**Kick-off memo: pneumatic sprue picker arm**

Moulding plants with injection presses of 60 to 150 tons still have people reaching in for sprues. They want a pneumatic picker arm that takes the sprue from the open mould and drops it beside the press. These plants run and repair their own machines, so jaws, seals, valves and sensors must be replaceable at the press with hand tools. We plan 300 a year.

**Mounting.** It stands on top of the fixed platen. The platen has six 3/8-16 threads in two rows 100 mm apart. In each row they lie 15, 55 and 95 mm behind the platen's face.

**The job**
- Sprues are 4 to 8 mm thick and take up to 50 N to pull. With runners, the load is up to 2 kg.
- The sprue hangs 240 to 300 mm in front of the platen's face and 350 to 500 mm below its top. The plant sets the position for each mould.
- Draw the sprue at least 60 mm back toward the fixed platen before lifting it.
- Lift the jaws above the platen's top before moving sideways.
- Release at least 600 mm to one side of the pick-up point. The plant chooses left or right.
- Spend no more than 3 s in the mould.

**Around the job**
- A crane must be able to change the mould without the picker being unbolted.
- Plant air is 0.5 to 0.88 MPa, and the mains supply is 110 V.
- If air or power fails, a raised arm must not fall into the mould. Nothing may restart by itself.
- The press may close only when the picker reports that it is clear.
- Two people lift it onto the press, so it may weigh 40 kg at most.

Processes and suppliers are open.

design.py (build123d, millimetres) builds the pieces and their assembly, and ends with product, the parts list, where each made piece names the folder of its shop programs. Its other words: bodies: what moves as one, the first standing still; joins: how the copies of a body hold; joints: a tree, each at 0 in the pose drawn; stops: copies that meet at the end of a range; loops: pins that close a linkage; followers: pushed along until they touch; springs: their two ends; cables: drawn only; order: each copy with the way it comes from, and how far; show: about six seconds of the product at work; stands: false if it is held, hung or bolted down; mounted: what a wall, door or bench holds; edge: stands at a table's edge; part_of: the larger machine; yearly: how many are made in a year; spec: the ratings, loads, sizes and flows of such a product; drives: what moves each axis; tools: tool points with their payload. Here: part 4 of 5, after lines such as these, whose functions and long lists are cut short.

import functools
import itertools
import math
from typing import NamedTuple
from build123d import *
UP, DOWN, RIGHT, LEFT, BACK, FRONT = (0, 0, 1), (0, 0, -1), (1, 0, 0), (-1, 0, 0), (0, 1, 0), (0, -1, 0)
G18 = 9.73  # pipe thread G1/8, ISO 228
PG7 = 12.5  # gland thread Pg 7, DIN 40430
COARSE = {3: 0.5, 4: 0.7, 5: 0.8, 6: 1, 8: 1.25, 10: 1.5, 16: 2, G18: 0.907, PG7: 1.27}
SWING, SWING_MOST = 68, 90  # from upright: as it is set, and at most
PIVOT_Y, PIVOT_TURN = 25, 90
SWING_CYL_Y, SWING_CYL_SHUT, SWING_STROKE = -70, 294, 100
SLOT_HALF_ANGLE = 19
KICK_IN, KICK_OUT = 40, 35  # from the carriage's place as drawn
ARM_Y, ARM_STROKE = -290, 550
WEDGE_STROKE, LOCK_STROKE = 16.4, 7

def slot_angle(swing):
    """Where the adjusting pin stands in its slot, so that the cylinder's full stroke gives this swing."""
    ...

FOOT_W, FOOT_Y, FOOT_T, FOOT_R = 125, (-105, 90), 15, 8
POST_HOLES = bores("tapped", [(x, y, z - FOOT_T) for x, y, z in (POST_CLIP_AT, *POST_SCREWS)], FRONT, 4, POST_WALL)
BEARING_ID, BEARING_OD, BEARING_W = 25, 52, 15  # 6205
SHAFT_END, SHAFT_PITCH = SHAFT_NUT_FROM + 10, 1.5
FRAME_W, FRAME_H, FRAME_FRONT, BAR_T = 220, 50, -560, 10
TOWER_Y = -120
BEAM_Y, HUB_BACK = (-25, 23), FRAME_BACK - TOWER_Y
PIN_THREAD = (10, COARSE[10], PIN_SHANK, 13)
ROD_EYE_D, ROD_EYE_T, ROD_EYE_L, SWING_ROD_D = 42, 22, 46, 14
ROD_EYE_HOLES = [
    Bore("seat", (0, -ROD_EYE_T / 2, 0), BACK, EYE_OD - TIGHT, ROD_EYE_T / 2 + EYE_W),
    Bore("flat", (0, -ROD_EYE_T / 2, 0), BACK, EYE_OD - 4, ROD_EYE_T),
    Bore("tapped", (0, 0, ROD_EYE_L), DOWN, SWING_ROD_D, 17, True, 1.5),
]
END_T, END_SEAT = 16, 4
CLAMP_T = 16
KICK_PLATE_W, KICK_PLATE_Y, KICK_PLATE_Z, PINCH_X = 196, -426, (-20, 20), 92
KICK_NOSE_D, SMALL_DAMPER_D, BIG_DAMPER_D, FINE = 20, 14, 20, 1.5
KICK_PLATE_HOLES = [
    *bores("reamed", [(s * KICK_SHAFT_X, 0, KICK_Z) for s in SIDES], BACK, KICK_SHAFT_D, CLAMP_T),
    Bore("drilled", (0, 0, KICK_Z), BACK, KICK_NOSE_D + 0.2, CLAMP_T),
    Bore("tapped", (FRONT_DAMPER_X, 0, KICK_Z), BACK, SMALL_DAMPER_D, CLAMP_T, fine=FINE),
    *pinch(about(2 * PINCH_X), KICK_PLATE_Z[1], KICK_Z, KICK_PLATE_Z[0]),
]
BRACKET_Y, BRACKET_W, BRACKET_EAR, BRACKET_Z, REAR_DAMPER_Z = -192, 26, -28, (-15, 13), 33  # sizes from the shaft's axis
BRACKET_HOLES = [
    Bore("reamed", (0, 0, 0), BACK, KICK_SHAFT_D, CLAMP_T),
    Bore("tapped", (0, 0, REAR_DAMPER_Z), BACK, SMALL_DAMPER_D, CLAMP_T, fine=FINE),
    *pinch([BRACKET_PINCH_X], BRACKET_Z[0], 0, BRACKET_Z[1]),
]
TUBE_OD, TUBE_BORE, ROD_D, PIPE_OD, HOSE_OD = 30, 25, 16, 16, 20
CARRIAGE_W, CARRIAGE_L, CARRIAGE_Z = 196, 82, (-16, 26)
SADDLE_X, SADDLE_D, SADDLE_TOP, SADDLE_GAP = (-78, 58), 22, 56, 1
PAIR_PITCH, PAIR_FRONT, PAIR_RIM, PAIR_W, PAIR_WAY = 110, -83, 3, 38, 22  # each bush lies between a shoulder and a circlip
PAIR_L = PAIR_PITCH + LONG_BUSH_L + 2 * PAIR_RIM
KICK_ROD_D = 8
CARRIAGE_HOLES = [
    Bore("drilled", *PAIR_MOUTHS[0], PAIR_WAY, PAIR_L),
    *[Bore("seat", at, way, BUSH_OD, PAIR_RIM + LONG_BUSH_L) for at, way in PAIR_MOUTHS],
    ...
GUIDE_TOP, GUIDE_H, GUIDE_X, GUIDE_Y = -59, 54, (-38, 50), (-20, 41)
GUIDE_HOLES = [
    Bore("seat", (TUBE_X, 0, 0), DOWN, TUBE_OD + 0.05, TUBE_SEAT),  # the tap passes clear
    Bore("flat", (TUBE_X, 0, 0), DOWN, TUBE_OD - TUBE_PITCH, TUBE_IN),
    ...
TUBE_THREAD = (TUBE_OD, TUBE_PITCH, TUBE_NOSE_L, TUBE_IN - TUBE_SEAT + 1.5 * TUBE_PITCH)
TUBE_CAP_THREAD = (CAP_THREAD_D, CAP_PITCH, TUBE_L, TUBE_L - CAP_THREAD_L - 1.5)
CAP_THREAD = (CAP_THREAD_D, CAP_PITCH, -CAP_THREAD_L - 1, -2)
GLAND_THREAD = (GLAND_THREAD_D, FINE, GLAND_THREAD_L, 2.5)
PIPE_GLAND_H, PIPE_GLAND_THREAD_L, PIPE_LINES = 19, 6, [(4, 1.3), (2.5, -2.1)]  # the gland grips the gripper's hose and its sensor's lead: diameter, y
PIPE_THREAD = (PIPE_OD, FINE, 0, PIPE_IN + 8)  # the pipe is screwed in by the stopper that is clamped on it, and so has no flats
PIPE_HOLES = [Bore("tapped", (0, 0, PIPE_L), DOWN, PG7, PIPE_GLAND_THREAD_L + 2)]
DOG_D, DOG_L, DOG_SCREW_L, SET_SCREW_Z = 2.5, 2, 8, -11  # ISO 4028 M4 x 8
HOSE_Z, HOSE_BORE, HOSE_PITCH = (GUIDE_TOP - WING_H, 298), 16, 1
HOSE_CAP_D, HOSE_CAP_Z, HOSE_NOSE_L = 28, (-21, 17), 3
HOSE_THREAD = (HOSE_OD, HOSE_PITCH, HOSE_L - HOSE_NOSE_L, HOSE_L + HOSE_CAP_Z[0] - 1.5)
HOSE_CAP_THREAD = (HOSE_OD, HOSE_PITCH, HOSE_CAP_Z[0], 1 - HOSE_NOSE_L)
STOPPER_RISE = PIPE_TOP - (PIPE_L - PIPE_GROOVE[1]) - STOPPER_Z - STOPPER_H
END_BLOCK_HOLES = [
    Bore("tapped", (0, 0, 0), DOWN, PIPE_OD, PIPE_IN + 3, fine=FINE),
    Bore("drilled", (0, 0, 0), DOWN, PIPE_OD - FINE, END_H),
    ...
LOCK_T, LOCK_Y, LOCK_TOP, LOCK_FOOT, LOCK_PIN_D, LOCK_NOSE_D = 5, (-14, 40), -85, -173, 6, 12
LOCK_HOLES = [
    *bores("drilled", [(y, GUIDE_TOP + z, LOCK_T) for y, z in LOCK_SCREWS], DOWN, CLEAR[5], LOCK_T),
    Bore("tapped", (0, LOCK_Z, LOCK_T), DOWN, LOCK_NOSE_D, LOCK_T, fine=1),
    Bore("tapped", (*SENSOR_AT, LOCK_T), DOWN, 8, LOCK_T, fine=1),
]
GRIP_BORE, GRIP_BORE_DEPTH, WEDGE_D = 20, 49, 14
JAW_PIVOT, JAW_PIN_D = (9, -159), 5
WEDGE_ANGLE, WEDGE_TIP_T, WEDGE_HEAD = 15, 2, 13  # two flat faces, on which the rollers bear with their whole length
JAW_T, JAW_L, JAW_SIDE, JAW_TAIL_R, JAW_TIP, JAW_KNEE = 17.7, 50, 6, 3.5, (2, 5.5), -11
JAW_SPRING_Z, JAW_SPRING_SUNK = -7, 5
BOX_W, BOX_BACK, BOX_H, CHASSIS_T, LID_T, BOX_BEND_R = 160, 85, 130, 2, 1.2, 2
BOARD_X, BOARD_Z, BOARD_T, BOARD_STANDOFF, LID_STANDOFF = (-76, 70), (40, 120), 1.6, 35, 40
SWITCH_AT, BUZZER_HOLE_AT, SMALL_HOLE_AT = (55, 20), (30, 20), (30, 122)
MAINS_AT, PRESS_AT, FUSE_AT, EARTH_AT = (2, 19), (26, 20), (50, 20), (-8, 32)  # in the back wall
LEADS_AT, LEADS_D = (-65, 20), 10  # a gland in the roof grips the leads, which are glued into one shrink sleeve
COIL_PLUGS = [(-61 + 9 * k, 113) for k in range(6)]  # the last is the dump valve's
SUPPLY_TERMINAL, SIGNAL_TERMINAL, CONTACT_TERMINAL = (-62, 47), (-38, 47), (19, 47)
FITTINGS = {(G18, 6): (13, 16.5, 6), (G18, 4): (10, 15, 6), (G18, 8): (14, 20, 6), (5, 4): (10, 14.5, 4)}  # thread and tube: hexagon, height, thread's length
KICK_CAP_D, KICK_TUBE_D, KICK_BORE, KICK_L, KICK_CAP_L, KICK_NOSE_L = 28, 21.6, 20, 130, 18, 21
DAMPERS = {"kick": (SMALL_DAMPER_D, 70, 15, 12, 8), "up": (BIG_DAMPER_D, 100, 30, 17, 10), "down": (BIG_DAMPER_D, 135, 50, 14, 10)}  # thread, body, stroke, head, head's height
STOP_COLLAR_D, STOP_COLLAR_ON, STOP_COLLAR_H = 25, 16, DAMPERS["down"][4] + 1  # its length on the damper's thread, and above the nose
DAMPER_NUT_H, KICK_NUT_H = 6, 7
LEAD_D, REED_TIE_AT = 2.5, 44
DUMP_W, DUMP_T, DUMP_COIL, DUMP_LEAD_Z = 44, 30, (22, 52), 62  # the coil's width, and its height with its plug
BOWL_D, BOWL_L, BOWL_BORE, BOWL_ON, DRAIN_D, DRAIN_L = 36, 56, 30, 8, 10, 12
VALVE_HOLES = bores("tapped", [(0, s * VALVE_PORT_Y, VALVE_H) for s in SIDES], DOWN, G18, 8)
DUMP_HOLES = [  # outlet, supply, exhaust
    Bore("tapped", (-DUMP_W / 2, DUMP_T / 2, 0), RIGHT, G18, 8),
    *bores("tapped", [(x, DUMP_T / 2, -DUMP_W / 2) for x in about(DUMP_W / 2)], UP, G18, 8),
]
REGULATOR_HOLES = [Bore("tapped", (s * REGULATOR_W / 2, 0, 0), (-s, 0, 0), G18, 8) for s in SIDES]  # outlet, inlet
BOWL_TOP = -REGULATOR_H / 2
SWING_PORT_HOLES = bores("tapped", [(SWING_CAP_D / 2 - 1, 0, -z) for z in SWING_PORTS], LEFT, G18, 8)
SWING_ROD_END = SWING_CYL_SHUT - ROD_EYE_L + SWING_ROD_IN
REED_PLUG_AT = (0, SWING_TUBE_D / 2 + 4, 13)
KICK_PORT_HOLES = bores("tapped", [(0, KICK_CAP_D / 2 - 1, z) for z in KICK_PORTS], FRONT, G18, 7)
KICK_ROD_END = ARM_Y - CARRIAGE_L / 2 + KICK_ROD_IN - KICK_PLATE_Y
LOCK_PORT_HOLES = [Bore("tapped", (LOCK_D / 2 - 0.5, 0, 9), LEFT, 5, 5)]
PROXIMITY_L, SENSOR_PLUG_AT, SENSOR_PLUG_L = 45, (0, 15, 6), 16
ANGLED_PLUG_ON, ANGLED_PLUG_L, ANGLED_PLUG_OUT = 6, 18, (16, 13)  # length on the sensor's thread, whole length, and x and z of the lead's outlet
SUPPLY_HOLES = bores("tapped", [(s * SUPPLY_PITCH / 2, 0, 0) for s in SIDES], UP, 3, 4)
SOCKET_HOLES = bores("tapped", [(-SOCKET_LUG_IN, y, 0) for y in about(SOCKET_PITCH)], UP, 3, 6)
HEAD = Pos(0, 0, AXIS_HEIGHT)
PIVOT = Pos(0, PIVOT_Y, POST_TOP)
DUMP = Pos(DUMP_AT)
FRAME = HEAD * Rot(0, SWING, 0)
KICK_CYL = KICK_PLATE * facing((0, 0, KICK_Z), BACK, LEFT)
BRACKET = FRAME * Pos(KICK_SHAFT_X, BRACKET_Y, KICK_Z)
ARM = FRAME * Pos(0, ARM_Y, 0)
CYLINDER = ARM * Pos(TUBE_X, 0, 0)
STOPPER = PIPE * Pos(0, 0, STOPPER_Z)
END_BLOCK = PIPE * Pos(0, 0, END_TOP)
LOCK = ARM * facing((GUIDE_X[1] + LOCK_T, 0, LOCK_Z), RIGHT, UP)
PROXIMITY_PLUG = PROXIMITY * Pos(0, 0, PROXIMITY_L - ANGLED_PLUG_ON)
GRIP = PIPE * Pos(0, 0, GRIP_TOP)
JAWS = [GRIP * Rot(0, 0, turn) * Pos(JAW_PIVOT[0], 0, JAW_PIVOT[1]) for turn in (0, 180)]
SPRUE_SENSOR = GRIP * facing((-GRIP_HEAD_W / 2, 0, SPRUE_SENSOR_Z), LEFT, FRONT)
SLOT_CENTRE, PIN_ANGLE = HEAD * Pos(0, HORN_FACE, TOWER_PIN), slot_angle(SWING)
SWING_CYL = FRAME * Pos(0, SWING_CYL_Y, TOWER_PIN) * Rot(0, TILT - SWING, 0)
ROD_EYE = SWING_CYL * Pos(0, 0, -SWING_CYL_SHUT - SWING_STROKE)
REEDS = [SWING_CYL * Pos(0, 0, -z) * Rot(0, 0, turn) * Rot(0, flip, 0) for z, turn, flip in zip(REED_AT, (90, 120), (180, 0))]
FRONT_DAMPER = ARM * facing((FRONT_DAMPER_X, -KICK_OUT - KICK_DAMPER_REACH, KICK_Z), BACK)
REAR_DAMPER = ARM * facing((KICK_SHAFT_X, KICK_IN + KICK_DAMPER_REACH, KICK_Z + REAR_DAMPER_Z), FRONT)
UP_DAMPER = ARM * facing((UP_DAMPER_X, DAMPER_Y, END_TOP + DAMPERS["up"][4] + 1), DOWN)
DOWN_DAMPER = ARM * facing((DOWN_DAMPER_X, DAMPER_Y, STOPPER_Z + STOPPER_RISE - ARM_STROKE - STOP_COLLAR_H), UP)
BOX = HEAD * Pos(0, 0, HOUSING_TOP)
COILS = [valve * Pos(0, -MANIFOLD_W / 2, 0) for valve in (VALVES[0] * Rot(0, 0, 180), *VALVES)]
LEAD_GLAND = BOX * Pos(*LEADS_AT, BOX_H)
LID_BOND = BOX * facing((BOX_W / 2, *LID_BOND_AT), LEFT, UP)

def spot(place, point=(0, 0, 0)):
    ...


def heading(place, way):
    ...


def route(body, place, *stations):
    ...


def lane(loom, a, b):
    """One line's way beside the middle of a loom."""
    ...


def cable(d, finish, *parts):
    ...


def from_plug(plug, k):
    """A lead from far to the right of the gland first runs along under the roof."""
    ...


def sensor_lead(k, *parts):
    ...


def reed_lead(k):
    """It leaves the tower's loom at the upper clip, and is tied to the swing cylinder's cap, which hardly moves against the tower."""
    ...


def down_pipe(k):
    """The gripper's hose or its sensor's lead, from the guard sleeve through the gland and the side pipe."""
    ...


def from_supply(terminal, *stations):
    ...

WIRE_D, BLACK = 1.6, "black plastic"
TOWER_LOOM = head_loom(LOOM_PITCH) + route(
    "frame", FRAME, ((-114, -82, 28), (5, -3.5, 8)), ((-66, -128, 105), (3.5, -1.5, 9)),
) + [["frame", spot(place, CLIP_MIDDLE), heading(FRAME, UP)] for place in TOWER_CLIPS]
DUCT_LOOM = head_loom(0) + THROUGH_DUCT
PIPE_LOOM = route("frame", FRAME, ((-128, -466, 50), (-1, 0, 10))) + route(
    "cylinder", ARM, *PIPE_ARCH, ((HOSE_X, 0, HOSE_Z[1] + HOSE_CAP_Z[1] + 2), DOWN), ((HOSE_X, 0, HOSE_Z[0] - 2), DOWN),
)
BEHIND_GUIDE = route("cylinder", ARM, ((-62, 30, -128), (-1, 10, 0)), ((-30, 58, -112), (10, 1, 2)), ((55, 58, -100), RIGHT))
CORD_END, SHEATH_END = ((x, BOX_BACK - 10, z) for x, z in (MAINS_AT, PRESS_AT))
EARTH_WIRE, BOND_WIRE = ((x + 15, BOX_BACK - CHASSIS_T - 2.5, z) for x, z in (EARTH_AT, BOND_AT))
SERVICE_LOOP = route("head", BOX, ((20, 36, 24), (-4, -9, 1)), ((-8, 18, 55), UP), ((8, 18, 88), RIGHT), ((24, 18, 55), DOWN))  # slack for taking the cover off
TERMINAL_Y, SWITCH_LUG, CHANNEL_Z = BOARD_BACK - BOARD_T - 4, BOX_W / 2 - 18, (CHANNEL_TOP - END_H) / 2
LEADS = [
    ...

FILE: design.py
    cable(  # dump valve
        LEAD_D, BLACK, from_plug(COIL_PLUGS[-1], len(COILS)), route("head", BOX, ((-92, 42, 178), (-8, 5, -2))),
        route("head", Pos(), ((-160, 68, 680), (-5, 1, -8.5)), ((-201, 75, 552), (-1, 0, -10)), ((-162, 75, 444), (6.5, 0, -7.5))),
        route("base", DUMP, *[((x - DUMP_COIL[0], DUMP_T / 2, DUMP_LEAD_Z), RIGHT) for x in (-6, 0)]),
    ),
    *[reed_lead(k) for k in range(len(REEDS))],
    sensor_lead(  # arm up
        2, lane(DUCT_LOOM + PIPE_LOOM, 2, -2.5), lane(BEHIND_GUIDE, 0, -2),
        route("cylinder", PROXIMITY_PLUG, *[((ANGLED_PLUG_OUT[0] + x, 0, ANGLED_PLUG_OUT[1]), LEFT) for x in (2, 0)]),
    ),
    sensor_lead(  # sprue
        3, lane(TOWER_LOOM, 2, -4.7), down_pipe(1), route("ram", END_BLOCK, ((-44, PIPE_LINES[1][1], CHANNEL_Z), LEFT), ((-58, -1, -45), DOWN)),
        route("ram", SPRUE_SENSOR * Pos(SENSOR_PLUG_AT), ((0, 0, SENSOR_PLUG_L + 2), DOWN), ((0, 0, SENSOR_PLUG_L), DOWN)),
    ),
    cable(LEADS_D, BLACK, route("head", LEAD_GLAND, ((0, 0, -9), UP), ((0, 0, 30), UP))),  # shrink sleeve
    cable(  # mains cord
        6, BLACK, route("head", BOX, (CORD_END, BACK), ((MAINS_AT[0], BOX_BACK + 24, MAINS_AT[1]), BACK), ((MAINS_AT[0], BOX_BACK + 55, -12), DOWN)),
        route("base", Pos(), ((12, 135, 60), DOWN), ((24, 190, 3), (2, 10, 0))),
    ),
    cable(  # cores of the press's cable, to the relay contacts
        4, "grey plastic", route("head", BOX, ((CONTACT_TERMINAL[0], TERMINAL_Y - 2, CONTACT_TERMINAL[1] - 4), DOWN), (SHEATH_END, BACK)),
    ),
    cable(  # cores of its stop chain and signals
        3,
        "grey plastic",
        route(
            "head", BOX, ((SIGNAL_TERMINAL[0], TERMINAL_Y - 2, SIGNAL_TERMINAL[1] - 4), DOWN), ((SIGNAL_TERMINAL[0] + 10, TERMINAL_Y - 2, 33.5), RIGHT),
            ((4, TERMINAL_Y - 2, 33.5), RIGHT), (SHEATH_END, BACK),
        ),
    ),
    cable(  # interlocks of the press, 16 cores
        9, "grey plastic", route("head", BOX, (SHEATH_END, BACK), ((PRESS_AT[0], BOX_BACK + 26, PRESS_AT[1]), BACK), ((PRESS_AT[0], BOX_BACK + 62, -16), DOWN)),
        route("base", Pos(), ((26, 140, 60), DOWN), ((36, 195, 4.5), (2, 10, 0))),
    ),
    cable(WIRE_D, "brown plastic", route("head", BOX, (CORD_END, FRONT), ((26, 40, 14), RIGHT), ((FUSE_AT[0], BOX_BACK - 26, FUSE_AT[1]), BACK))),  # live to the fuse
    cable(  # fuse to switch
        WIRE_D, "brown plastic", route("head", BOX, ((FUSE_AT[0] - 5, BOX_BACK - 20, FUSE_AT[1]), LEFT)), lane(SERVICE_LOOP, 1, 1),
        route("head", BOX, ((42, 36, 18), (2, 10, -2)), ((SWITCH_LUG, SWITCH_AT[0], SWITCH_AT[1] - 4), RIGHT)),
    ),
    cable(  # switch to the supply
        WIRE_D, "brown plastic", from_supply("live", ((-14, 62, 14), RIGHT), ((16, 54, 19), (7, -7, 1))), lane(SERVICE_LOOP, -1, 1),
        route("head", BOX, ((40, 36, 25), (2, 10, -2)), ((SWITCH_LUG, SWITCH_AT[0], SWITCH_AT[1] + 4), RIGHT)),
    ),
    cable(WIRE_D, "blue plastic", from_supply("neutral", ((-22, 62, 10), RIGHT), ((-6, 62, 15), RIGHT), (CORD_END, BACK))),  # neutral
    cable(WIRE_D, "green plastic", route("head", BOX, (CORD_END, FRONT), ((11, 62, 26), RIGHT), ((20, 72, 33), BACK), (EARTH_WIRE, LEFT))),  # earth to its stud
    cable(WIRE_D, "green plastic", from_supply("earth", ((-28, 60, 7), RIGHT), ((-6, 60, 17), RIGHT), (CORD_END, BACK))),  # earth of the supply
    cable(  # earth of the cover
        WIRE_D, "green plastic", route("head", BOX, (BOND_WIRE, RIGHT), ((60, 72, 33), FRONT), ((44, 50, 32), (-9, -4, -1))), lane(SERVICE_LOOP, 0, -1)[:-1],
        route("head", LID_BOND, ((35, 0, LID_T + 4), (-10, 0, -3)), ((15, 0, LID_T + 2.5), LEFT)),
    ),
    *[  # 24 V to the board
        cable(
            WIRE_D, colour,
            from_supply(terminal, ((SUPPLY_TERMINAL[0] + x + 4, 55, 13), FRONT), *[((SUPPLY_TERMINAL[0] + x, TERMINAL_Y, z), UP) for z in (26, SUPPLY_TERMINAL[1] - 4)]),
        )
        for terminal, x, colour in (("plus", -2.5, "red plastic"), ("minus", 2.5, BLACK))
    ],
]

# ---------------------------------------------------------------- the product

CREAM, ORANGE, GREY, DARK = "#e4e0c4 paint", "#e8741c paint", "#b9bab0 paint", "black paint"
STEEL, C45, ALLOY, LIGHT, CAST, SHEET, POM = "mild steel S235", "steel C45", "alloy steel 42CrMo4", "aluminium 6061-T6", "aluminium A356", "steel DC01", "acetal (POM)"
COUNTS = {
    "Swing bearing outer ring": 2, "Swing bearing inner ring": 2, "Swing bearing circlip": 2, "Holder screw": 2, "Hose clip": 3, "Hose clip screw": 3,
    "Swing speed controller": 2, "Swing reed switch": 2, "Reed band": 2, "Eye bearing outer ring": 2, "Eye bearing inner ring": 2, "Bar screw": 12,
    "Duct screw": 2, "Duct nut": 2, "Kick shaft": 2, "Rear shaft screw": 2, "Front shaft screw": 2, "Kick plate screw": 2, "Kick speed controller": 2,
    "Kick damper body": 2, "Kick damper nut": 2, "Long ball bush": 2, "Ball bush circlip": 4, "Arm clamp screw": 3, "Pointer screw": 2, "Pipe bush": 2,
    "Arm damper nut": 2, "Lock bracket screw": 2, "Piston seal": 2, "Piston bumper": 2, "Gripper screw": 4, "Support plate": 2, "Support plate screw": 8,
    "Sensor cover screw": 2, "Box screw": 3, "Cover screw": 4, "Standoff screw": 5, "Board standoff": 5, "Cover standoff": 4, "Supply screw": 2,
    "Clinch nut": 4, "Manifold screw": 4, "Double valve coil": 2, "Single valve body": 3, "Single valve coil": 3, "Valve screw": 8, "Large outlet fitting": 3,
    "Small outlet fitting": 4, "Silencer": 3, "Duct edge trim": 2, "Earth stud": 3, "Earth terminal": 3, "Earth nut": 3, "Earth washer": 6,
    "Flange screw": 2, "Loom tie": 3, "Hose tie": 2, "Dump valve screw": 2, "Bar dowel": 4, "Bar washer": 12, "Guide plate screw": 2, "Board screw": 3,
    "Valve seal": 12, "Supply fitting": 3, "Regulator fitting": 2, "Regulator screw": 2, "Swing sensor plug": 2,
}


def copies(names):
    """All copies of the pieces in a list; a name that ends in a number is one copy."""
    return [copy for name in names.split(", ") for copy in ([name] if name[-1].isdigit() else [f"{name}-{k + 1}" for k in range(COUNTS.get(name, 1))])]


def male(d, pitch, z0, z1):
    return {"male": True, "d": d, "pitch": pitch, "from": [0, 0, z0], "to": [0, 0, z1]}


def female(d, pitch, z0, z1):
    return {**male(d, pitch, z0, z1), "male": False}


def tapped(holes):
    return [{"male": False, "d": hole.d, "pitch": hole.pitch, "from": list(hole.at), "to": list(hole.point(hole.depth))} for hole in holes if hole.kind == "tapped"]


def made(material, finish, *threads):
    return {"material": material, "finish": finish, **({"threads": list(threads)} if threads else {})}


def bought(name, material, finish, grams, *threads, **more):
    return {"bought": name, "grams": grams, **made(material, finish, *threads), **more}


def standard(name, finish="blackened steel", **more):
    return {"bought": name, "finish": finish, **more}


def seal(size):
    return {"bought": f"ORING {size}", "material": "rubber NBR", "finish": "black rubber"}


def circlip(name, grams):
    return bought(name, "spring steel", "blackened steel", grams, flexible=True)


def lock_nut(d, pitch, flats, high, grams, material="steel", finish="zinc steel"):
    return bought(f"lock nut M{d} x {pitch}, {flats} across flats", material, finish, grams, female(d, pitch, 0, high))


def push_in(thread, tube, grams):
    return bought(
        f"push-in fitting {'M5' if thread == 5 else 'G1/8'} for {tube} mm tube, 10 bar", "brass", "brass", grams,
        male(thread, COARSE[thread], 0, -FITTINGS[thread, tube][2]),
    )


def dog_point():
    return bought("dog-point set screw M4 x 8 to ISO 4028", "steel", "blackened steel", 0.5, male(4, COARSE[4], DOG_L, DOG_SCREW_L))


def speed_controller(tube, kind="meter-out (it throttles from thread to tube)"):
    return bought(f"elbow speed controller G1/8 for {tube} mm tube, {kind}, 10 bar", "brass", "nickel", 4 * tube, male(G18, COARSE[G18], 0, -6))


def damper(name, size, grams):
    d, long, stroke, _, _ = DAMPERS[size]
    unit = f"hydraulic shock absorber M{d} x 1.5, {stroke} mm stroke, spring return"
    return {f"{name} body": bought(unit, "steel", "nickel", grams, male(d, FINE, 0, -long)), f"{name} plunger": bought(unit, "steel", DARK, grams // 6)}


SWING_UNIT, KICK_UNIT = "air cylinder 40 x 100 with rear eye, air cushions and magnetic piston, 10 bar", "air cylinder 20 x 75 with threaded nose and long rod, 10 bar"
LOCK_UNIT = "locking pin cylinder 12 x 7, out by its spring of 26 to 34 N under 3 bar, in by air over 4 bar, 10 bar"
TIE = "cable tie 3.6 x 140, nylon, 180 N"
REED_UNIT = "reed switch 24 V 40 mA with an M5 socket and its band clip for a 40 mm cylinder"
DOUBLE_UNIT = "manifold solenoid valve 5/3, sprung to its closed centre, G1/8, two coils 24 V DC 2 W with plugs"
SINGLE_UNIT = "manifold solenoid valve 5/2, G1/8, one coil 24 V DC 2 W with plug"
DUMP_UNIT = "soft-start and dump valve 3/2, G1/8, 10 bar, venting at rest, one coil 24 V DC 2 W with plug and gland"
REGULATOR_UNIT = "filter-regulator G1/8, 5 micron, 10 bar in, 0.5 to 7 bar out, relieving, 600 l/min, with gauge, locking knob and drain"

MADE = {
    "Foot": made(STEEL, CREAM),
    "Post tube": made(STEEL, CREAM, *tapped(POST_HOLES)),
    "Top plate": made(STEEL, CREAM),
    "Pivot boss": made(STEEL, CREAM),
    "Clamp washer": made(C45, "zinc steel"),
    "Swing housing": made(CAST, CREAM),
    "Swing shaft": made(C45, "bright steel"),
    "Bearing spacer": made(STEEL, "bright steel"),
    "End washer": made(C45, "zinc steel"),
    "Tower": made(CAST, ORANGE),
    "Sleeve holder": made(POM, "white plastic"),
    "Adjusting pin": made(C45, "blackened steel", male(*PIN_THREAD)),
    "Rod eye": made(LIGHT, DARK, *tapped(ROD_EYE_HOLES)),
    "Scale bar": made(LIGHT, ORANGE),
    "Duct bar": made(LIGHT, ORANGE),
    "End plate": made(LIGHT, ORANGE),
    "Kick shaft": made("hardened shaft steel", "chrome"),
    "Hose duct": made("aluminium 6063-T6", CREAM),
    "Kick scale": made("aluminium 5052-H32", "aluminium"),
    "Kick plate": made(LIGHT, ORANGE, *tapped(KICK_PLATE_HOLES)),
    "Damper bracket": made(LIGHT, ORANGE, *tapped(BRACKET_HOLES)),
    "Carriage": made(LIGHT, DARK, *tapped(CARRIAGE_HOLES)),
    "Arm clamp": made(LIGHT, DARK),
    "Pointer": made(SHEET, "zinc steel"),
    "Guide block": made(LIGHT, GREY, *tapped(GUIDE_HOLES)),
    "Main tube": made(LIGHT, "aluminium", male(*TUBE_THREAD), female(*TUBE_CAP_THREAD)),
    "Top cap": made(LIGHT, "black anodised", male(*CAP_THREAD)),
    "Piston": made(LIGHT, "aluminium"),
    "Piston rod": made(ALLOY, "chrome"),
    "Rod gland": made("phosphor bronze", "bronze", male(*GLAND_THREAD)),
    "Side pipe": made(ALLOY, "chrome", male(*PIPE_THREAD), *tapped(PIPE_HOLES)),
    "Hose pipe": made(LIGHT, "aluminium", male(*HOSE_THREAD)),
    "Hose cap": made(POM, "white plastic", female(*HOSE_CAP_THREAD)),
    "Stroke stopper": made(LIGHT, GREY),
    "End block": made(LIGHT, GREY, *tapped(END_BLOCK_HOLES)),
    "Lock bracket": made(STEEL, "blackened steel", *tapped(LOCK_HOLES)),
    "Gripper flange": made(LIGHT, DARK),
    "Gripper body": made(LIGHT, "black anodised"),
    "Support plate": made(C45, "blackened steel"),
    "Sensor cover": made(SHEET, "blackened steel"),
    "Wedge piston": made(C45, "bright steel"),
    "Roller": made(C45, "bright steel"),
    "Jaw": made(C45, "nickel"),
    "Return spring": made("spring steel", "bright steel"),
    "Jaw spring": made("spring steel", "bright steel"),
    "Box chassis": made(SHEET, CREAM),
    "Box cover": made(SHEET, CREAM),
    "Manifold": made(LIGHT, "aluminium"),
    "Relay board": made("FR4", "green plastic"),
    "Swing cylinder pin": made(C45, "blackened steel"),
    "Guide plate": made(STEEL, "blackened steel"),
}
BOUGHT = {
    "Pivot stop": standard("ISO2338 10x26", "bright steel"),
    "Dump valve body": bought(DUMP_UNIT, "aluminium", "aluminium", 130, *tapped(DUMP_HOLES)),
    "Dump valve coil": bought(DUMP_UNIT, "PA6-GF30", BLACK, 70),
    "Dump valve screw": standard("ISO4762 M4x35"),
    "Regulator body": bought(REGULATOR_UNIT, "PA6-GF30", BLACK, 120, *tapped(REGULATOR_HOLES), male(BOWL_BORE, FINE, BOWL_TOP, BOWL_TOP - BOWL_ON)),
    "Regulator bowl": bought(REGULATOR_UNIT, "PC", "clear", 25, female(BOWL_BORE, FINE, 0, -BOWL_ON)),
    "Regulator fitting": bought("push-in elbow fitting G1/8 for 8 mm tube, 10 bar", "brass", "brass", 20, male(G18, COARSE[G18], 0, -6)),
    "Regulator screw": standard("ISO4762 M4x45"),
    "Pivot bolt": standard("ISO4017 M16x50", "zinc steel"),
    "Swing bearing outer ring": standard("BEARING 6205", "bright steel"),
    "Swing bearing inner ring": standard("BEARING 6205", "bright steel"),
    "Swing bearing circlip": circlip("bore circlip DIN 472 52 x 2, groove 55 x 2.15", 9),
    "Shaft lock washer": bought("lock washer MB5", "steel", "bright steel", 6),
    "Shaft nut": bought("bearing lock nut KM5, M25 x 1.5", "steel", "bright steel", 28, female(BEARING_ID, SHAFT_PITCH, 0, 7)),
    "Tower key": bought("round-ended key 8 x 7 x 32 to DIN 6885", C45, "bright steel", 13),
    "End washer screw": standard("ISO10642 M8x25", "zinc steel"),
    "Holder screw": standard("ISO4762 M4x35"),
    "Hose clip": bought("nylon P-clip for a 14 mm loom, M4", "PA6", BLACK, 1.5),
    "Hose clip screw": standard("ISO7045 M4x8", "zinc steel"),
    "Swing cylinder barrel": bought(SWING_UNIT, "aluminium", "aluminium", 640, *tapped(SWING_PORT_HOLES)),
    "Swing cylinder rod": bought(SWING_UNIT, "steel", "chrome", 300, male(SWING_ROD_D, FINE, -SWING_ROD_END, 24 - SWING_ROD_END)),
    "Swing cylinder washer": standard("ISO7089 M12", "zinc steel"),
    "Tower set screw": standard("ISO4026 M5x16"),
    "Swing speed controller": speed_controller(6, "meter-out (it throttles from thread to tube), with a button that releases trapped air"),
    "Swing reed switch": bought(REED_UNIT, "PA6", BLACK, 10, {
        **male(5, 0.5, 0, 5), "from": list(REED_PLUG_AT), "to": list(Vector(REED_PLUG_AT) + (0, 0, 5)),
    }),
    "Swing sensor plug": bought("keyed M5 sensor plug, moulded on its lead", "TPU", BLACK, 2, female(5, 0.5, 0, 5.5)),
    "Reed band": bought(REED_UNIT, "stainless steel 304", "bright steel", 4, flexible=True),
    "Rod eye nut": standard("ISO4035 M14x1.5", "zinc steel"),
    "Eye bearing outer ring": standard("BEARING 6200", "bright steel"),
    "Eye bearing inner ring": standard("BEARING 6200", "bright steel"),
    "Eye circlip": circlip("shaft circlip DIN 471 10 x 1, groove 9.6 x 1.1", 0.4),
    "Adjusting washer": standard("ISO7089 M10", "zinc steel"),
    "Adjusting nut": standard("ISO4032 M10", "zinc steel"),
    "Bar dowel": bought("hardened dowel pin 8 m6 x 20 to ISO 8734", "hardened steel", "ground steel", 7.9),
    "Bar washer": standard("ISO7089 M6", "zinc steel"),
    "Bar screw": standard("ISO4762 M6x22"),
    "Duct screw": standard("ISO10642 M3x16"),
    "Duct nut": standard("ISO4032 M3", "zinc steel"),
    "Rear shaft screw": standard("ISO4762 M8x35"),
    "Front shaft screw": standard("ISO10642 M8x25", "zinc steel"),
    "Duct edge trim": bought("self-adhesive edge trim for 2 mm sheet, cut to 80 mm", "PVC", "white plastic", 0.8, flexible=True),
    "Kick plate screw": standard("ISO4762 M5x30"),
    "Bracket screw": standard("ISO4762 M5x25"),
    "Kick cylinder barrel": bought(
        KICK_UNIT, "stainless steel 304 and aluminium", "aluminium", 165, male(KICK_NOSE_D, FINE, 0, KICK_NOSE_L), *tapped(KICK_PORT_HOLES),
    ),
    "Kick cylinder rod": bought(KICK_UNIT, "stainless steel", "chrome", 70, male(KICK_ROD_D, COARSE[8], KICK_ROD_END, KICK_ROD_END - 20)),
    "Kick cylinder nut": lock_nut(KICK_NOSE_D, FINE, 26, 5, 10),
    "Kick rod nut": standard("ISO4035 M8", "zinc steel"),
    "Kick speed controller": speed_controller(4),
    **damper("Kick damper", "kick", 66),
    **damper("Up damper", "up", 180),
    **damper("Down damper", "down", 240),
    "Stop collar": bought("stop collar M20 x 1.5 for a shock absorber", "steel", "blackened steel", 46, female(BIG_DAMPER_D, FINE, -STOP_COLLAR_ON, 0)),
    "Kick damper nut": standard("ISO4035 M14x1.5", "zinc steel"),
    "Arm damper nut": lock_nut(BIG_DAMPER_D, FINE, 27, DAMPER_NUT_H, 14),
    "Ball bush": bought("linear ball bush 16 x 28 x 37, standard, 774 N running, 1180 N standing", "bearing steel", "ground steel", 69),
    "Long ball bush": bought("linear ball bush 16 x 28 x 70, long, 1230 N running, 2350 N standing", "bearing steel", "ground steel", 145),
    "Ball bush circlip": circlip("bore circlip DIN 472 28 x 1.2, groove 29.4 x 1.3", 1.8),
    "Arm clamp screw": standard("ISO4762 M5x35"),
    "Pointer screw": standard("ISO7045 M3x6", "zinc steel"),
    "Wing screw": standard("ISO4762 M5x30"),
    "Tube clamp screw": standard("ISO4762 M6x25"),
    "Guide plate screw": standard("ISO10642 M4x12"),
    "Pipe bush": bought("wrapped composite bush 16 x 18 x 15", "mild steel strip with sintered bronze and PTFE lining", "tin-plated steel", 6),
    "Tube seal": seal("28x2"),
    "Cap seal": seal("21x2.5"),
    "Gland seal": seal("24x2"),
    "Rod packing": bought("pneumatic rod lip seal with wiper 16 x 22, for dry air", "rubber NBR", "black rubber", 0.8),
    "Piston seal": bought("pneumatic U-cup lip seal 25 x 19 x 3.25, for dry air", "rubber NBR", "black rubber", 0.6),
    "Piston bore seal": seal("8x1.5"),
    "Gripper seal": seal("21x1.5"),
    "Wedge seal": seal("16.5x2"),
    "Wear ring": bought("split wear ring 25 x 22 x 8", POM, "white plastic", 1.2, flexible=True),
    "Piston bumper": bought("urethane bumper ring 15.5 x 23 x 4", "TPU", "yellow rubber", 1),
    "Arm speed controller": speed_controller(6),
    "Rise speed controller": speed_controller(6, "meter-in (it throttles from tube to thread)"),  # on the valve, it holds back the cap's exhaust
    "Cap fitting": push_in(G18, 6, 14),
    "Lock fitting": push_in(5, 4, 6),
    "Gripper fitting": push_in(5, 4, 6),
    "Lock bracket screw": standard("ISO4762 M5x12"),
    "Lock cylinder body": bought(LOCK_UNIT, "aluminium", "aluminium", 35, male(LOCK_NOSE_D, 1, 0, -LOCK_T), *tapped(LOCK_PORT_HOLES)),
    "Lock cylinder pin": bought(LOCK_UNIT, "steel", "chrome", 9),
    "Arm-up sensor": bought(
        "inductive proximity switch M8 with an M8 plug end, all metals, 2 mm, three-wire PNP 24 V 200 mA", "brass", "nickel", 15, male(8, 1, 0, PROXIMITY_L),
    ),
    "Arm-up sensor plug": bought("angled M8 sensor plug, moulded on its lead", "TPU", BLACK, 6, female(8, 1, 0, ANGLED_PLUG_ON)),
    "Sensor nut": standard("ISO4035 M8x1", "nickel"),
    "Piston nut": standard("ISO7040 M8", "zinc steel"),
    "Rod nut": standard("ISO7040 M10"),
    "Pipe nut": lock_nut(PIPE_OD, FINE, 22, 5, 8),
    "Pipe set screw": dog_point(),
    "Stopper key screw": dog_point(),
    "Pipe circlip": circlip("shaft circlip DIN 471 16 x 1, groove 15.2 x 1.1", 0.7),
    "Stopper screw": standard("ISO4762 M6x30"),
    "Gripper screw": standard("ISO4762 M4x55"),
    "Flange screw": standard("ISO10642 M3x16"),
    "Pipe gland": bought("brass cable gland Pg 7 with a rubber insert for two lines, 4 and 2.5 mm", "brass", "nickel", 12, male(PG7, COARSE[PG7], 0, -PIPE_GLAND_THREAD_L)),
    "Wedge magnet": standard("MAGNET 12x3", "nickel"),
    "Support plate screw": standard("ISO10642 M3x10"),
    "Jaw pin": bought("grooved pin 5 x 24, centre grooves, to ISO 8742", "steel", "bright steel", 3.7),
    "Roller pin": bought("hardened dowel pin 3 m6 x 16 to ISO 8734", "hardened steel", "ground steel", 0.9),
    "Sprue sensor": bought("reed switch 24 V 40 mA with a slotted lug and an M5 socket", "PA6", BLACK, 4, {
        **male(5, 0.5, 0, 5), "from": list(SENSOR_PLUG_AT), "to": list(Vector(SENSOR_PLUG_AT) + (0, 0, 5)),
    }),
    "Sprue sensor plug": bought("keyed M5 sensor plug, moulded on its lead", "TPU", BLACK, 2, female(5, 0.5, 0, 5.5)),
    "Sprue sensor screw": standard("ISO7045 M3x6", "zinc steel"),
    "Sensor cover screw": standard("ISO7045 M3x6", "zinc steel"),
    "Box screw": standard("ISO4762 M5x10"),
    "Cover screw": standard("ISO7380 M3x6", "zinc steel"),
    "Standoff screw": standard("ISO7045 M3x6", "zinc steel"),
    "Board screw": standard("ISO7045 M3x6", "zinc steel"),
    "Supply screw": standard("ISO7045 M3x4", "zinc steel"),
    "Board standoff": bought(
        "hexagon pillar M3 x 35, tapped at both ends, brass", "brass", "brass", 7, female(3, 0.5, 0, 8), female(3, 0.5, BOARD_STANDOFF, BOARD_STANDOFF - 8),
    ),
    "Cover standoff": bought(
        "hexagon pillar M3 x 40 with a 6 mm stud, brass", "brass", "brass", 9, male(3, 0.5, 0, -6), female(3, 0.5, LID_STANDOFF, LID_STANDOFF - 8),
    ),
    "Power supply": bought("enclosed power supply 24 V 15 W, 0.625 A, 62.5 x 51 x 28", "aluminium", "aluminium", 130, *tapped(SUPPLY_HOLES)),
    "Mains gland": standard("GLAND M12", BLACK),
    "Press gland": standard("GLAND M16", BLACK),
    "Mains gland nut": lock_nut(12, FINE, 15, 5, 0.6, "PA6", BLACK),
    "Press gland nut": lock_nut(16, FINE, 19, 5, 1, "PA6", BLACK),
    "Fuse holder": bought("panel fuse holder with a 5 x 20 fuse T 1 A 250 V", "bakelite", BLACK, 8, male(12, 1, 0, -9)),
    "Fuse holder nut": lock_nut(12, 1, 14, 3, 0.3, "PA6", BLACK),
    "Power switch": bought("toggle switch on-off 250 V 3 A, M6 bush", "brass", "nickel", 5, male(6, 0.75, -LID_T, 5)),
    "Power switch nut": lock_nut(6, 0.75, 8, 1.6, 0.4, "brass", "nickel"),
    "Earth stud": standard("STUD M4x10", "zinc steel"),
    "Earth terminal": bought("crimp ring terminal M4 for the earth wire", "copper, tinned", "tin", 0.6),
    "Earth washer": bought("serrated lock washer M4 to DIN 6798 A", "spring steel", "zinc steel", 0.1),
    "Earth nut": standard("ISO4032 M4", "zinc steel"),
    "Lead gland": standard("GLAND M16", BLACK),
    "Lead gland nut": lock_nut(16, FINE, 19, 5, 1, "PA6", BLACK),
    "Hand control socket": bought("D-sub 37 socket for a board, right-angled, with M3 inserts in its lugs", "PBT-GF30", BLACK, 22, *tapped(SOCKET_HOLES)),
    "Clinch nut": standard("CLINCH M4", "zinc steel"),
    "Manifold screw": standard("ISO4762 M4x30"),
    "Double valve body": bought(DOUBLE_UNIT, "aluminium", "aluminium", 75, *tapped(VALVE_HOLES)),
    "Double valve coil": bought(DOUBLE_UNIT, "PA6-GF30", BLACK, 45),
    "Single valve body": bought(SINGLE_UNIT, "aluminium", "aluminium", 75, *tapped(VALVE_HOLES)),
    "Single valve coil": bought(SINGLE_UNIT, "PA6-GF30", BLACK, 45),
    "Valve seal": seal("6x1.5"),
    "Valve screw": standard("ISO4762 M3x35"),
    "Large outlet fitting": push_in(G18, 6, 14),
    "Small outlet fitting": push_in(G18, 4, 10),
    "Supply fitting": push_in(G18, 8, 17),
    "Outlet plug": bought("screw plug G1/8 with seal", "brass", "brass", 6, male(G18, COARSE[G18], 0, -6)),

    "Silencer": bought("sintered bronze silencer G1/8", "brass", "brass", 8, male(G18, COARSE[G18], 0, -6)),
    "Loom tie": bought(TIE, "PA6", BLACK, 0.7, flexible=True),
    "Hose tie": bought(TIE, "PA6", BLACK, 0.4, flexible=True),
    "Tower tie": bought(TIE, "PA6", BLACK, 0.4, flexible=True),
    "Reed lead tie": bought("cable tie 3.6 x 200, nylon, 180 N", "PA6", BLACK, 0.9, flexible=True),
}

ACROSS, ALONG, CYL_ACROSS, CYL_ALONG = (Vector(heading(place, way)) for place in (FRAME, SWING_CYL) for way in (RIGHT, UP))


def put(names, way=None, travel=0):
    listed = [names] if names.startswith("@") else copies(names)
    return {"put": listed, **({"from": [round(v, 4) for v in way], "travel": travel} if travel else {})}


def sprung(names):
    return {"put": copies(names), "in_place": "opened"}


def group(name, way, travel, *steps):
    return [{"group": name, "steps": [step for part in steps for step in (part if isinstance(part, list) else [part])]}, put(f"@{name}", way, travel)]


def jaw_group(k, way, travel):
    return group(f"jaw {k}", way, travel, put(f"Jaw-{k}"), put(f"Roller-{k}", ALONG, 12), put(f"Roller pin-{k}", FRONT, 20), put(f"Jaw pin-{k}", FRONT, 25))


ORDER = [
    put("Foot"),
    *group("post", UP, 20, put("Top plate"), put("Pivot boss", DOWN, 30), put("Post tube", DOWN, 25), put("Pivot stop", UP, 20)),
    *group(
        "dump valve", BACK, 10, put("Dump valve body, Dump valve coil"), put("Supply fitting-2", LEFT, 10), put("Supply fitting-3, Silencer-3", DOWN, 10),
    ),
    put("Dump valve screw", BACK, 40),
    *group("regulator", BACK, 10, put("Regulator body, Regulator bowl"), put("Regulator fitting-1", LEFT, 10), put("Regulator fitting-2", RIGHT, 10)),
    put("Regulator screw", BACK, 50),
    put("Hose clip-3", BACK, 10),
    put("Hose clip screw-3", BACK, 12),
    put("Swing housing", UP, 20),
    put("Clamp washer", UP, 160),
    put("Pivot bolt", UP, 200),
    put("Swing bearing circlip-2", FRONT, 35),
    put("Swing bearing outer ring-1, Swing bearing inner ring-1", FRONT, 35),
    put("Swing bearing circlip-1", FRONT, 20),
    put("Swing shaft", FRONT, 160),
    put("Bearing spacer", BACK, 140),
    put("Swing bearing outer ring-2, Swing bearing inner ring-2", BACK, 45),
    put("Shaft lock washer", BACK, 30),
    put("Shaft nut", BACK, 30),
    put("Tower key", ALONG, 10),
    *group(
        "swing cylinder", FRONT, 35, put("Swing cylinder barrel, Swing cylinder rod"), sprung("Reed band"),
        put("Swing reed switch", -CYL_ACROSS, 10), put("Swing sensor plug-1", -CYL_ALONG, 12), put("Swing sensor plug-2", CYL_ALONG, 12),
        put("Swing speed controller", CYL_ACROSS, 10), put("Rod eye nut", -CYL_ALONG, 25),
        group(
            "rod eye", -CYL_ALONG, 20, put("Rod eye"), put("Eye bearing outer ring-1, Eye bearing inner ring-1", FRONT, 25),
            put("Eye bearing outer ring-2, Eye bearing inner ring-2", FRONT, 15),
        ),
        put("Adjusting pin", BACK, 30), put("Eye circlip", FRONT, 8),
    ),
    put("Adjusting washer", BACK, 15),
    put("Adjusting nut", BACK, 13),
    *group(
        "tower", FRONT, 55, put("Tower"), put("Kick shaft", FRONT, 25), put("Rear shaft screw", BACK, 50), put("Sleeve holder", -ACROSS, 10),
        put("Holder screw", -ACROSS, 40), put("Hose clip-1, Hose clip-2", -ACROSS, 10), put("Hose clip screw-1, Hose clip screw-2", -ACROSS, 12),
        put("Bar dowel-1, Bar dowel-2", -ACROSS, 15), put("Bar dowel-3, Bar dowel-4", ACROSS, 15),
    ),
    put("End washer", FRONT, 10),
    put("End washer screw", FRONT, 30),
    put("Swing cylinder washer", ALONG, 30),
    put("Swing cylinder pin", BACK, 60),
    put("Tower set screw", ALONG, 15),
    *group(
        "rear damper", FRONT, 430, put("Damper bracket"), put("Bracket screw", -ALONG, 30), put("Kick damper body-2, Kick damper plunger-2", FRONT, 70),
        put("Kick damper nut-2", BACK, 50),
    ),
    *group(
        "carriage", FRONT, 380, put("Carriage"), put("Long ball bush-1", FRONT, 80), put("Ball bush circlip-1", FRONT, 10), put("Long ball bush-2", BACK, 80),
        put("Ball bush circlip-2", BACK, 10), put("Ball bush circlip-4", BACK, 30), put("Ball bush", FRONT, 65), put("Ball bush circlip-3", FRONT, 30),
    ),
    *group(
        "kick cylinder", FRONT, 240, put("Kick plate"), put("Kick plate screw", ALONG, 35), put("Kick cylinder barrel, Kick cylinder rod", FRONT, 110),
        put("Kick cylinder nut", BACK, 90), put("Kick rod nut", BACK, 20), put("Kick speed controller", ALONG, 10),
        put("Kick damper body-1, Kick damper plunger-1", BACK, 50), put("Kick damper nut-1", FRONT, 50),
    ),
    put("End plate", FRONT, 10),
    put("Front shaft screw", FRONT, 30),
    put("Scale bar", ACROSS, 10),
    *[put(", ".join(f"Bar {name}-{k}" for k in range(1, 7)), ACROSS, 25) for name in ("washer", "screw")],
    put("Kick scale", ACROSS, 10),
    *group(
        "duct bar", -ACROSS, 10, put("Duct bar"), put("Hose duct", -ACROSS, 10), put("Duct screw", ACROSS, 20),
        *[{"put": [f"Duct nut-{k}"], "path": [list(-5 * ACROSS), list(20 * Vector(way))]} for k, way in ((1, FRONT), (2, BACK))],
        put("Duct edge trim-1", FRONT, 6), put("Duct edge trim-2", BACK, 6),
    ),
    *[put(", ".join(f"Bar {name}-{k}" for k in range(7, 13)), -ACROSS, 25) for name in ("washer", "screw")],
    put("Pointer", ALONG, 15),
    put("Pointer screw", ALONG, 10),
    *group(
        "main cylinder", -ALONG, 640, put("Guide block"), put("Pipe bush-1", ALONG, 20), put("Pipe bush-2", -ALONG, 20),
        put("Down damper body, Down damper plunger", ALONG, 35), put("Arm damper nut-2", ALONG, 175), put("Stop collar", ALONG, 80), put("Tube seal", ALONG, 40),
        put("Guide plate", ALONG, 10), put("Guide plate screw", ALONG, 15), put("Main tube", ALONG, 45), put("Tube clamp screw", ACROSS, 30),
        group("gland", -ALONG, 35, put("Rod gland"), put("Rod packing", -ALONG, 10), put("Gland seal", ALONG, 35)),
        group(
            "piston", ALONG, 760, put("Piston rod"), put("Piston bumper-1", ALONG, 55), put("Piston bore seal", ALONG, 50), put("Piston", ALONG, 50),
            put("Piston nut", ALONG, 12), put("Piston bumper-2", ALONG, 15), sprung("Piston seal"), sprung("Wear ring"),
        ),
        group("cap", ALONG, 25, put("Top cap"), put("Cap seal", -ALONG, 10), put("Cap fitting", ALONG, 10)),
        put("Up damper body, Up damper plunger", -ALONG, 90), put("Arm damper nut-1", -ALONG, 35), put("Arm speed controller", -ACROSS, 10),
    ),
    put("Hose pipe", ALONG, 145),
    put("Wing screw", BACK, 35),
    put("Hose cap", ALONG, 25),
    put("Arm clamp", ALONG + Vector(FRONT) * 100, 25),
    put("Arm clamp screw", FRONT, 40),
    put("Side pipe", ALONG, 800),
    put("Pipe nut", -ALONG, 25),
    put("Stroke stopper", ALONG, 125),
    put("Stopper key screw", BACK, 35),
    put("Stopper screw", BACK, 50),
    put("Pipe circlip", ALONG, 10),
    put("Pipe gland", ALONG, 12),
    *group(
        "gripper", -ALONG, 30, put("Gripper body"), put("Return spring", ALONG, 55),
        group("wedge", ALONG, 145, put("Wedge piston"), put("Wedge seal", ALONG, 12), put("Wedge magnet", ALONG, 8)), put("Gripper seal", ALONG, 5),
        put("Gripper flange", ALONG, 10), put("Flange screw", ALONG, 20), put("Gripper fitting", BACK, 8), put("End block", ALONG, 20),
        put("Gripper screw", ALONG, 65),
        put("Support plate-2", BACK, 10), put(", ".join(f"Support plate screw-{k}" for k in range(5, 9)), BACK, 15),
        group("jaws", FRONT, 30, put("Jaw spring"), jaw_group(1, ACROSS, 10), jaw_group(2, -ACROSS, 10)), put("Support plate-1", FRONT, 10),
        put(", ".join(f"Support plate screw-{k}" for k in range(1, 5)), FRONT, 15), put("Sprue sensor", -ACROSS, 15), put("Sprue sensor screw", -ACROSS, 12),
        put("Sensor cover", FRONT, 10), put("Sensor cover screw", FRONT, 10),
    ),
    put("Rod nut", -ALONG, 20),
    put("Pipe set screw", FRONT, 10),
    put("Sprue sensor plug", -ACROSS, 12),
    *group(
        "lock", ACROSS, 15, put("Lock bracket"), put("Lock cylinder body, Lock cylinder pin", ACROSS, 20), put("Lock fitting", ALONG, 8),
        put("Arm-up sensor", ACROSS, 10), put("Sensor nut", ACROSS, 45), put("Arm-up sensor plug", ACROSS, 10),
    ),
    put("Lock bracket screw", ACROSS, 15),
    *group(
        "valve box", UP, 20, put("Box chassis"), put("Clinch nut", DOWN, 5), put("Lead gland", UP, 12), put("Lead gland nut", DOWN, 10),
        put("Earth stud-1, Earth stud-2", BACK, 12),
        put("Earth washer-1, Earth washer-2", FRONT, 12), put("Earth terminal-1, Earth terminal-2", FRONT, 12),
        put("Earth washer-4, Earth washer-5", FRONT, 12), put("Earth nut-1, Earth nut-2", FRONT, 12),
        put("Mains gland, Press gland, Fuse holder", BACK, 30), put("Mains gland nut, Press gland nut", FRONT, 10), put("Fuse holder nut", FRONT, 30),
        put("Power supply", FRONT, 85), put("Supply screw", BACK, 8), put("Board standoff", FRONT, 70), put("Standoff screw", BACK, 10),
        group("board", FRONT, 70, put("Relay board"), put("Hand control socket", BACK, 10), put("Board screw-2, Board screw-3", FRONT, 10)),
        put("Board screw-1", FRONT, 10), put("Cover standoff", FRONT, 65),
    ),
    put("Box screw", UP, 145),
    *group(
        "valves", UP, 20, put("Manifold"), put("Supply fitting-1", LEFT, 10), put("Silencer-1, Silencer-2, Small outlet fitting-4", RIGHT, 10),
        put("Valve seal", UP, 5), put("Double valve body, Double valve coil", UP, 10), *[put(f"Single valve body-{k}, Single valve coil-{k}", UP, 50) for k in (1, 2, 3)],
        put("Valve screw", UP, 40), put("Rise speed controller", UP, 10),
        put("Large outlet fitting, Small outlet fitting-1, Small outlet fitting-2, Small outlet fitting-3, Outlet plug", UP, 10),
    ),
    put("Manifold screw", UP, 35),
    # The box is wired and its leads are plugged in while it is open.
    *group(
        "cover", RIGHT, BOX_W + 5, put("Box cover"), put("Earth stud-3", RIGHT, 12), put("Earth washer-3", LEFT, 12), put("Earth terminal-3", LEFT, 12),
        put("Earth washer-6", LEFT, 12), put("Earth nut-3", LEFT, 12), put("Power switch", LEFT, 20), put("Power switch nut", RIGHT, 18),
    ),
    put("Cover screw", FRONT, 10),
    {"put": copies("Loom tie, Hose tie, Tower tie, Reed lead tie"), "in_place": "tied"},
]


def joint(name, kind, on, moves, place, way, limits=None, **more):
    return {
        "name": name, "type": kind, "on": on, "moves": moves, "at": spot(place), "axis": heading(place, way), **({"range": list(limits)} if limits else {}),
        **more,
    }


def stops(name, low, high, low_pair, high_pair=None):
    return [{"joint": name, "at": low, "between": copies(low_pair)}, {"joint": name, "at": high, "between": copies(high_pair or low_pair)}]


def joins(kind, *pairs):
    """Each pair names the copies that are joined, and the copy that they are joined to."""
    return [[copy, to, kind] for names, to in pairs for copy in copies(names)]


KICK_DAMPER_STROKE, UP_DAMPER_STROKE, DOWN_DAMPER_STROKE = (DAMPERS[size][2] for size in ("kick", "up", "down"))
AIR_BAR = 6.4
SET_STROKE = ARM_STROKE - STOPPER_RISE
SWING_SETTING = (round(-SLOT_HALF_ANGLE - PIN_ANGLE, 2), round(SLOT_HALF_ANGLE - PIN_ANGLE, 2))
BRACKET_BACK, PLATE_FORWARD = TOWER_Y + BEAM_Y[0] - BRACKET_Y - CLAMP_T, KICK_PLATE_Y - KICK_NUT_H - FRAME_FRONT - END_T
CARRIAGE_BACK = TOWER_Y + BEAM_Y[0] - ARM_Y - PAIR_FRONT - PAIR_L
KICK_SETTING, DAMPER_SETTING = (-CARRIAGE_BACK, PLATE_FORWARD), (-BRACKET_BACK, PLATE_FORWARD + KICK_IN + 1)
HEIGHT_SETTING = (GUIDE_TOP - CARRIAGE_Z[0], HOSE_Z[1] + HOSE_CAP_Z[0] - SADDLE_TOP)
DAMPER_JOINTS = [  # name, body, place, range, unit, what presses it
    ("front damper", "kick plate", FRONT_DAMPER, (-KICK_DAMPER_STROKE, 0), "Kick damper body-1, Kick damper plunger-1", "Carriage-1"),
    ("rear damper", "bracket", REAR_DAMPER, (-KICK_DAMPER_STROKE, 0), "Kick damper body-2, Kick damper plunger-2", "Carriage-1"),
    ("up damper", "cylinder", UP_DAMPER, (-1, UP_DAMPER_STROKE - 1), "Up damper body-1, Up damper plunger-1", "End block-1"),
    ("down damper", "cylinder", DOWN_DAMPER, (-DOWN_DAMPER_STROKE, 0), "Down damper body-1, Down damper plunger-1", "Stroke stopper-1"),
]

product = {
    "name": "Swing-type pneumatic sprue picker",
    "yearly": 300,
    "part_of": "injection moulding machine",
    "stands": False,
    "mounted": ["Foot-1"],
    "edge": [0, -1, -FOOT_Y[0]],
    "pieces": {**{name: {"folder": name.lower().replace(" ", "_"), **piece} for name, piece in MADE.items()}, **BOUGHT},
    "bodies": {
        "base": copies(
            "Foot, Post tube, Top plate, Pivot boss, Pivot stop, Clamp washer, Pivot bolt, Dump valve body, Dump valve coil, Dump valve screw, "
            "Supply fitting-2, Supply fitting-3, Silencer-3, Hose clip-3, Hose clip screw-3, Regulator body, Regulator bowl, Regulator fitting, Regulator screw"
        ),
        "head": copies(
            "Swing housing, Swing bearing outer ring, Swing bearing circlip, Box chassis, Box screw, Box cover, Cover screw, Standoff screw, Board standoff, "
            "Cover standoff, Relay board, Board screw, Power supply, Supply screw, Mains gland, Mains gland nut, Press gland, Press gland nut, Fuse holder, "
            "Fuse holder nut, Power switch, Power switch nut, Earth stud, Earth washer, Earth terminal, Earth nut, Clinch nut, Manifold, Valve seal, "
            "Manifold screw, Double valve body, Double valve coil, Single valve body, Single valve coil, Valve screw, Large outlet fitting, "
            "Rise speed controller, Small outlet fitting, Outlet plug, Supply fitting-1, Silencer-1, Silencer-2, Loom tie, Lead gland, Lead gland nut, "
            "Hand control socket"
        ),
        "pin": copies("Adjusting pin, Adjusting washer, Adjusting nut, Eye bearing inner ring, Eye circlip"),
        "frame": copies(
            "Swing shaft, Swing bearing inner ring, Bearing spacer, Shaft lock washer, Shaft nut, Tower key, Tower, End washer, End washer screw, "
            "Sleeve holder, Holder screw, Hose clip-1, Hose clip-2, Hose clip screw-1, Hose clip screw-2, Tower tie, Bar dowel, Bar washer, "
            "Swing cylinder pin, Swing cylinder washer, Scale bar, Duct bar, Bar screw, Kick scale, "
            "Hose duct, Duct screw, Duct nut, Duct edge trim, End plate, Kick shaft, Rear shaft screw, Front shaft screw, Tower set screw"
        ),
        "kick plate": copies(
            "Kick plate, Kick plate screw, Kick cylinder barrel, Kick cylinder nut, Kick speed controller, Kick damper body-1, Kick damper nut-1"
        ),
        "bracket": copies("Damper bracket, Bracket screw, Kick damper body-2, Kick damper nut-2"),
        "swing barrel": copies("Swing cylinder barrel, Swing speed controller, Swing reed switch, Swing sensor plug, Reed band, Reed lead tie"),
        "swing rod": copies("Swing cylinder rod, Rod eye, Rod eye nut, Eye bearing outer ring"),
        "carriage": copies(
            "Carriage, Kick cylinder rod, Kick rod nut, Long ball bush, Ball bush, Ball bush circlip, Arm clamp, Arm clamp screw, Pointer, Pointer screw"
        ),
        "cylinder": copies(
            "Guide block, Pipe bush, Tube seal, Wing screw, Arm speed controller, Main tube, Top cap, Cap seal, Cap fitting, Rod gland, Gland seal, "
            "Rod packing, Hose pipe, Hose cap, Up damper body, Down damper body, Stop collar, Arm damper nut, Lock bracket, Lock bracket screw, "
            "Lock cylinder body, Lock fitting, Arm-up sensor, Arm-up sensor plug, Sensor nut, Hose tie, Tube clamp screw, Guide plate, Guide plate screw"
        ),
        "lock pin": copies("Lock cylinder pin"),
        "ram": copies(
            "Piston rod, Piston, Piston seal, Wear ring, Piston bore seal, Piston bumper, Piston nut, Side pipe, Pipe nut, Pipe set screw, Pipe circlip, "
            "Pipe gland, End block, Rod nut, Gripper screw, Gripper flange, Gripper fitting, Gripper body, Gripper seal, Return spring, Support plate, "
            "Support plate screw, Flange screw, Sprue sensor, Sprue sensor screw, Sprue sensor plug, Sensor cover, Sensor cover screw"
        ),
        "stopper": copies("Stroke stopper, Stopper screw, Stopper key screw"),
        "wedge": copies("Wedge piston, Wedge seal, Wedge magnet"),
        "right jaw": copies("Jaw-1, Jaw pin-1, Roller-1, Roller pin-1, Jaw spring"),
        "left jaw": copies("Jaw-2, Jaw pin-2, Roller-2, Roller pin-2"),
        **{name: copies(unit)[1:] for name, _, _, _, unit, _ in DAMPER_JOINTS},
    },
    # Screws and threads that have no lock of their own go in with medium thread-locker, those of air ports with sealant.
    "joins": [
        *joins("weld", ("Foot, Top plate", "Post tube-1"), ("Pivot boss", "Top plate-1")),
        *joins(
            "press", ("Pivot stop", "Top plate-1"), ("Swing bearing inner ring-1", "Swing shaft-1"), ("Eye bearing outer ring", "Rod eye-1"),
            ("Pipe bush", "Guide block-1"), ("Bar dowel", "Tower-1"), ("Jaw pin-1, Roller pin-1", "Jaw-1"), ("Jaw pin-2, Roller pin-2", "Jaw-2"),
            ("Clinch nut, Earth stud-1, Earth stud-2", "Box chassis-1"), ("Earth stud-3", "Box cover-1"),
        ),
        *joins("glue", ("Kick scale", "Scale bar-1"), ("Duct edge trim", "Hose duct-1"), ("Wedge magnet", "Wedge piston-1")),
        *joins("clamp", ("Hose pipe, Main tube", "Guide block-1"), ("Reed band", "Swing cylinder barrel-1")),
        *joins("tie", ("Reed lead tie", "Swing cylinder barrel-1")),
    ],
    "joints": [
        joint("pivot", "hinge", "base", "head", PIVOT, UP, (-PIVOT_TURN, 0), holds_by=["Clamp washer-1", "Swing housing-1"]),
        # The pin's place in the slot sets 50 to 90 degrees of swing, and its half of the slot the side; the swing's range is that of one side
        joint(
            "swing setting", "hinge", "head", "pin", SLOT_CENTRE, BACK, SWING_SETTING, after={"swing": -SWING},
            holds_by=["Adjusting washer-1", "Swing housing-1"],
        ),
        joint(
            "swing", "hinge", "head", "frame", HEAD, BACK, (-SWING, SWING_MOST - SWING), after={"swing setting": round(slot_angle(SWING_MOST) - PIN_ANGLE, 2)},
        ),
        joint("swing cylinder tilt", "hinge", "frame", "swing barrel", SWING_CYL, BACK, (-33, 8)),
        joint("swing cylinder stroke", "slide", "swing barrel", "swing rod", SWING_CYL, DOWN, (-SWING_STROKE, 0), after={"swing setting": 0}),
        # Kick plate and damper bracket are slid along together, to suit the mould; the scale shows where the arm stands.
        joint(
            "kick setting", "slide", "frame", "kick plate", KICK_CYL, DOWN, KICK_SETTING, after={"damper setting": -BRACKET_BACK},
            holds_by=["Kick plate-1", "Kick shaft-1"],
        ),
        joint(
            "damper setting", "slide", "frame", "bracket", BRACKET, FRONT, DAMPER_SETTING, after={"kick setting": PLATE_FORWARD},
            holds_by=["Damper bracket-1", "Kick shaft-2"],
        ),
        joint("kick", "slide", "kick plate", "carriage", ARM, FRONT, (-KICK_IN, KICK_OUT)),
        joint("height setting", "slide", "carriage", "cylinder", CYLINDER, DOWN, HEIGHT_SETTING, holds_by=["Main tube-1", "Arm clamp-1"]),
        joint("arm lock", "slide", "cylinder", "lock pin", LOCK, UP, (0, LOCK_STROKE)),
        joint("main arm", "slide", "cylinder", "ram", CYLINDER, DOWN, (0, ARM_STROKE), after={"arm lock": LOCK_STROKE, "stroke setting": STOPPER_RISE}),
        joint("stroke setting", "slide", "ram", "stopper", STOPPER, UP, (-SET_STROKE, STOPPER_RISE), holds_by=["Stroke stopper-1", "Side pipe-1"]),
        joint("grip", "slide", "ram", "wedge", GRIP, DOWN, (0, WEDGE_STROKE)),
        *[joint(name, "hinge", "ram", name, place, BACK, (0, 13)) for name, place in zip(("right jaw", "left jaw"), JAWS)],
        *[joint(name, "slide", body, name, place, UP, limits) for name, body, place, limits, _, _ in DAMPER_JOINTS],
    ],
    "stops": [
        *stops("pivot", -PIVOT_TURN, 0, "Swing housing, Pivot stop"),
        *stops("swing setting", *SWING_SETTING, "Adjusting pin, Swing housing"),
        *stops("kick setting", *KICK_SETTING, "Carriage, Tower", "Kick damper nut-1, End plate"),
        *stops("damper setting", *DAMPER_SETTING, "Damper bracket, Tower", "Kick damper plunger-2, Carriage"),
        *stops("height setting", *HEIGHT_SETTING, "Guide block, Carriage", "Hose cap, Carriage"),
        *stops("swing cylinder stroke", -SWING_STROKE, 0, "Swing cylinder rod, Swing cylinder barrel"),
        *stops("kick", -KICK_IN, KICK_OUT, "Kick cylinder rod, Kick cylinder barrel"),
        *stops("arm lock", 0, LOCK_STROKE, "Lock cylinder pin, Lock cylinder body"),
        *stops("main arm", 0, ARM_STROKE, "Piston bumper-2, Top cap", "Stroke stopper, Stop collar"),
        *stops("stroke setting", -SET_STROKE, STOPPER_RISE, "Stroke stopper, Stop collar", "Stroke stopper, Pipe circlip"),
        *stops("grip", 0, WEDGE_STROKE, "Wedge piston, Gripper flange", "Jaw-1, Jaw-2"),
        *[stop for name, _, _, limits, unit, _ in DAMPER_JOINTS for stop in stops(name, *limits, unit)],
    ],
    "loops": [{"between": ["swing rod", "pin"], "at": spot(ROD_EYE), "axis": list(BACK)}],
    "followers": [
        *[{"joint": name, "between": [f"Roller-{k}", "Wedge piston-1"], "toward": -1} for k, name in ((1, "right jaw"), (2, "left jaw"))],
        *[{"joint": name, "between": [copies(unit)[1], striker], "toward": 1} for name, _, _, _, unit, striker in DAMPER_JOINTS],
    ],
    "springs": [
        {"copy": "Return spring-1", "from": ["ram", spot(GRIP, (0, 0, -GRIP_BORE_DEPTH))], "to": ["wedge", spot(GRIP, (0, 0, -WEDGE_HEAD))]},
        {
            "copy": "Jaw spring-1",
            **{
                end: [name, spot(place, (JAW_SPRING_SUNK - JAW_SIDE, 0, JAW_SPRING_Z))]
                for end, name, place in zip(("from", "to"), ("right jaw", "left jaw"), JAWS)
            },
        },
    ],
    # Forces at 0.5 MPa (rated) and 0.64 MPa (peak), each on its weaker stroke and without the seals' friction.
    "drives": [
        {"joint": "swing", "by": copies("Swing cylinder barrel, Swing cylinder rod"), "rated": 36, "peak": 46, "speed": 120},
        {"joint": "kick", "by": copies("Kick cylinder barrel, Kick cylinder rod"), "rated": 132, "peak": 169, "speed": 300},
        # The brake is the arm lock, which holds the arm only at the top of its stroke
        {"joint": "main arm", "by": copies("Main tube, Piston"), "rated": 145, "peak": 185, "speed": 1200, "brake": True},
        # This is the piston's force; the return spring takes 23 to 44 N of it, which leaves about 70 N at each jaw
        {"joint": "grip", "by": copies("Gripper body, Wedge piston"), "rated": 157, "peak": 201, "speed": 120},
        # No valve switches the lock: supply air holds it back against its own spring
        # As that air fades the pin is out at 0.30 MPa, and the arm begins to sink at 0.17, or at 0.24 with its payload.
        {"joint": "arm lock", "by": copies("Lock cylinder body, Lock cylinder pin"), "rated": 42, "peak": 54, "speed": 100},
    ],
    "tools": [{"on": "Gripper body-1", "at": spot(GRIP, (0, 0, JAW_PIVOT[1] - JAW_L + 8)), "payload_kg": 2}],
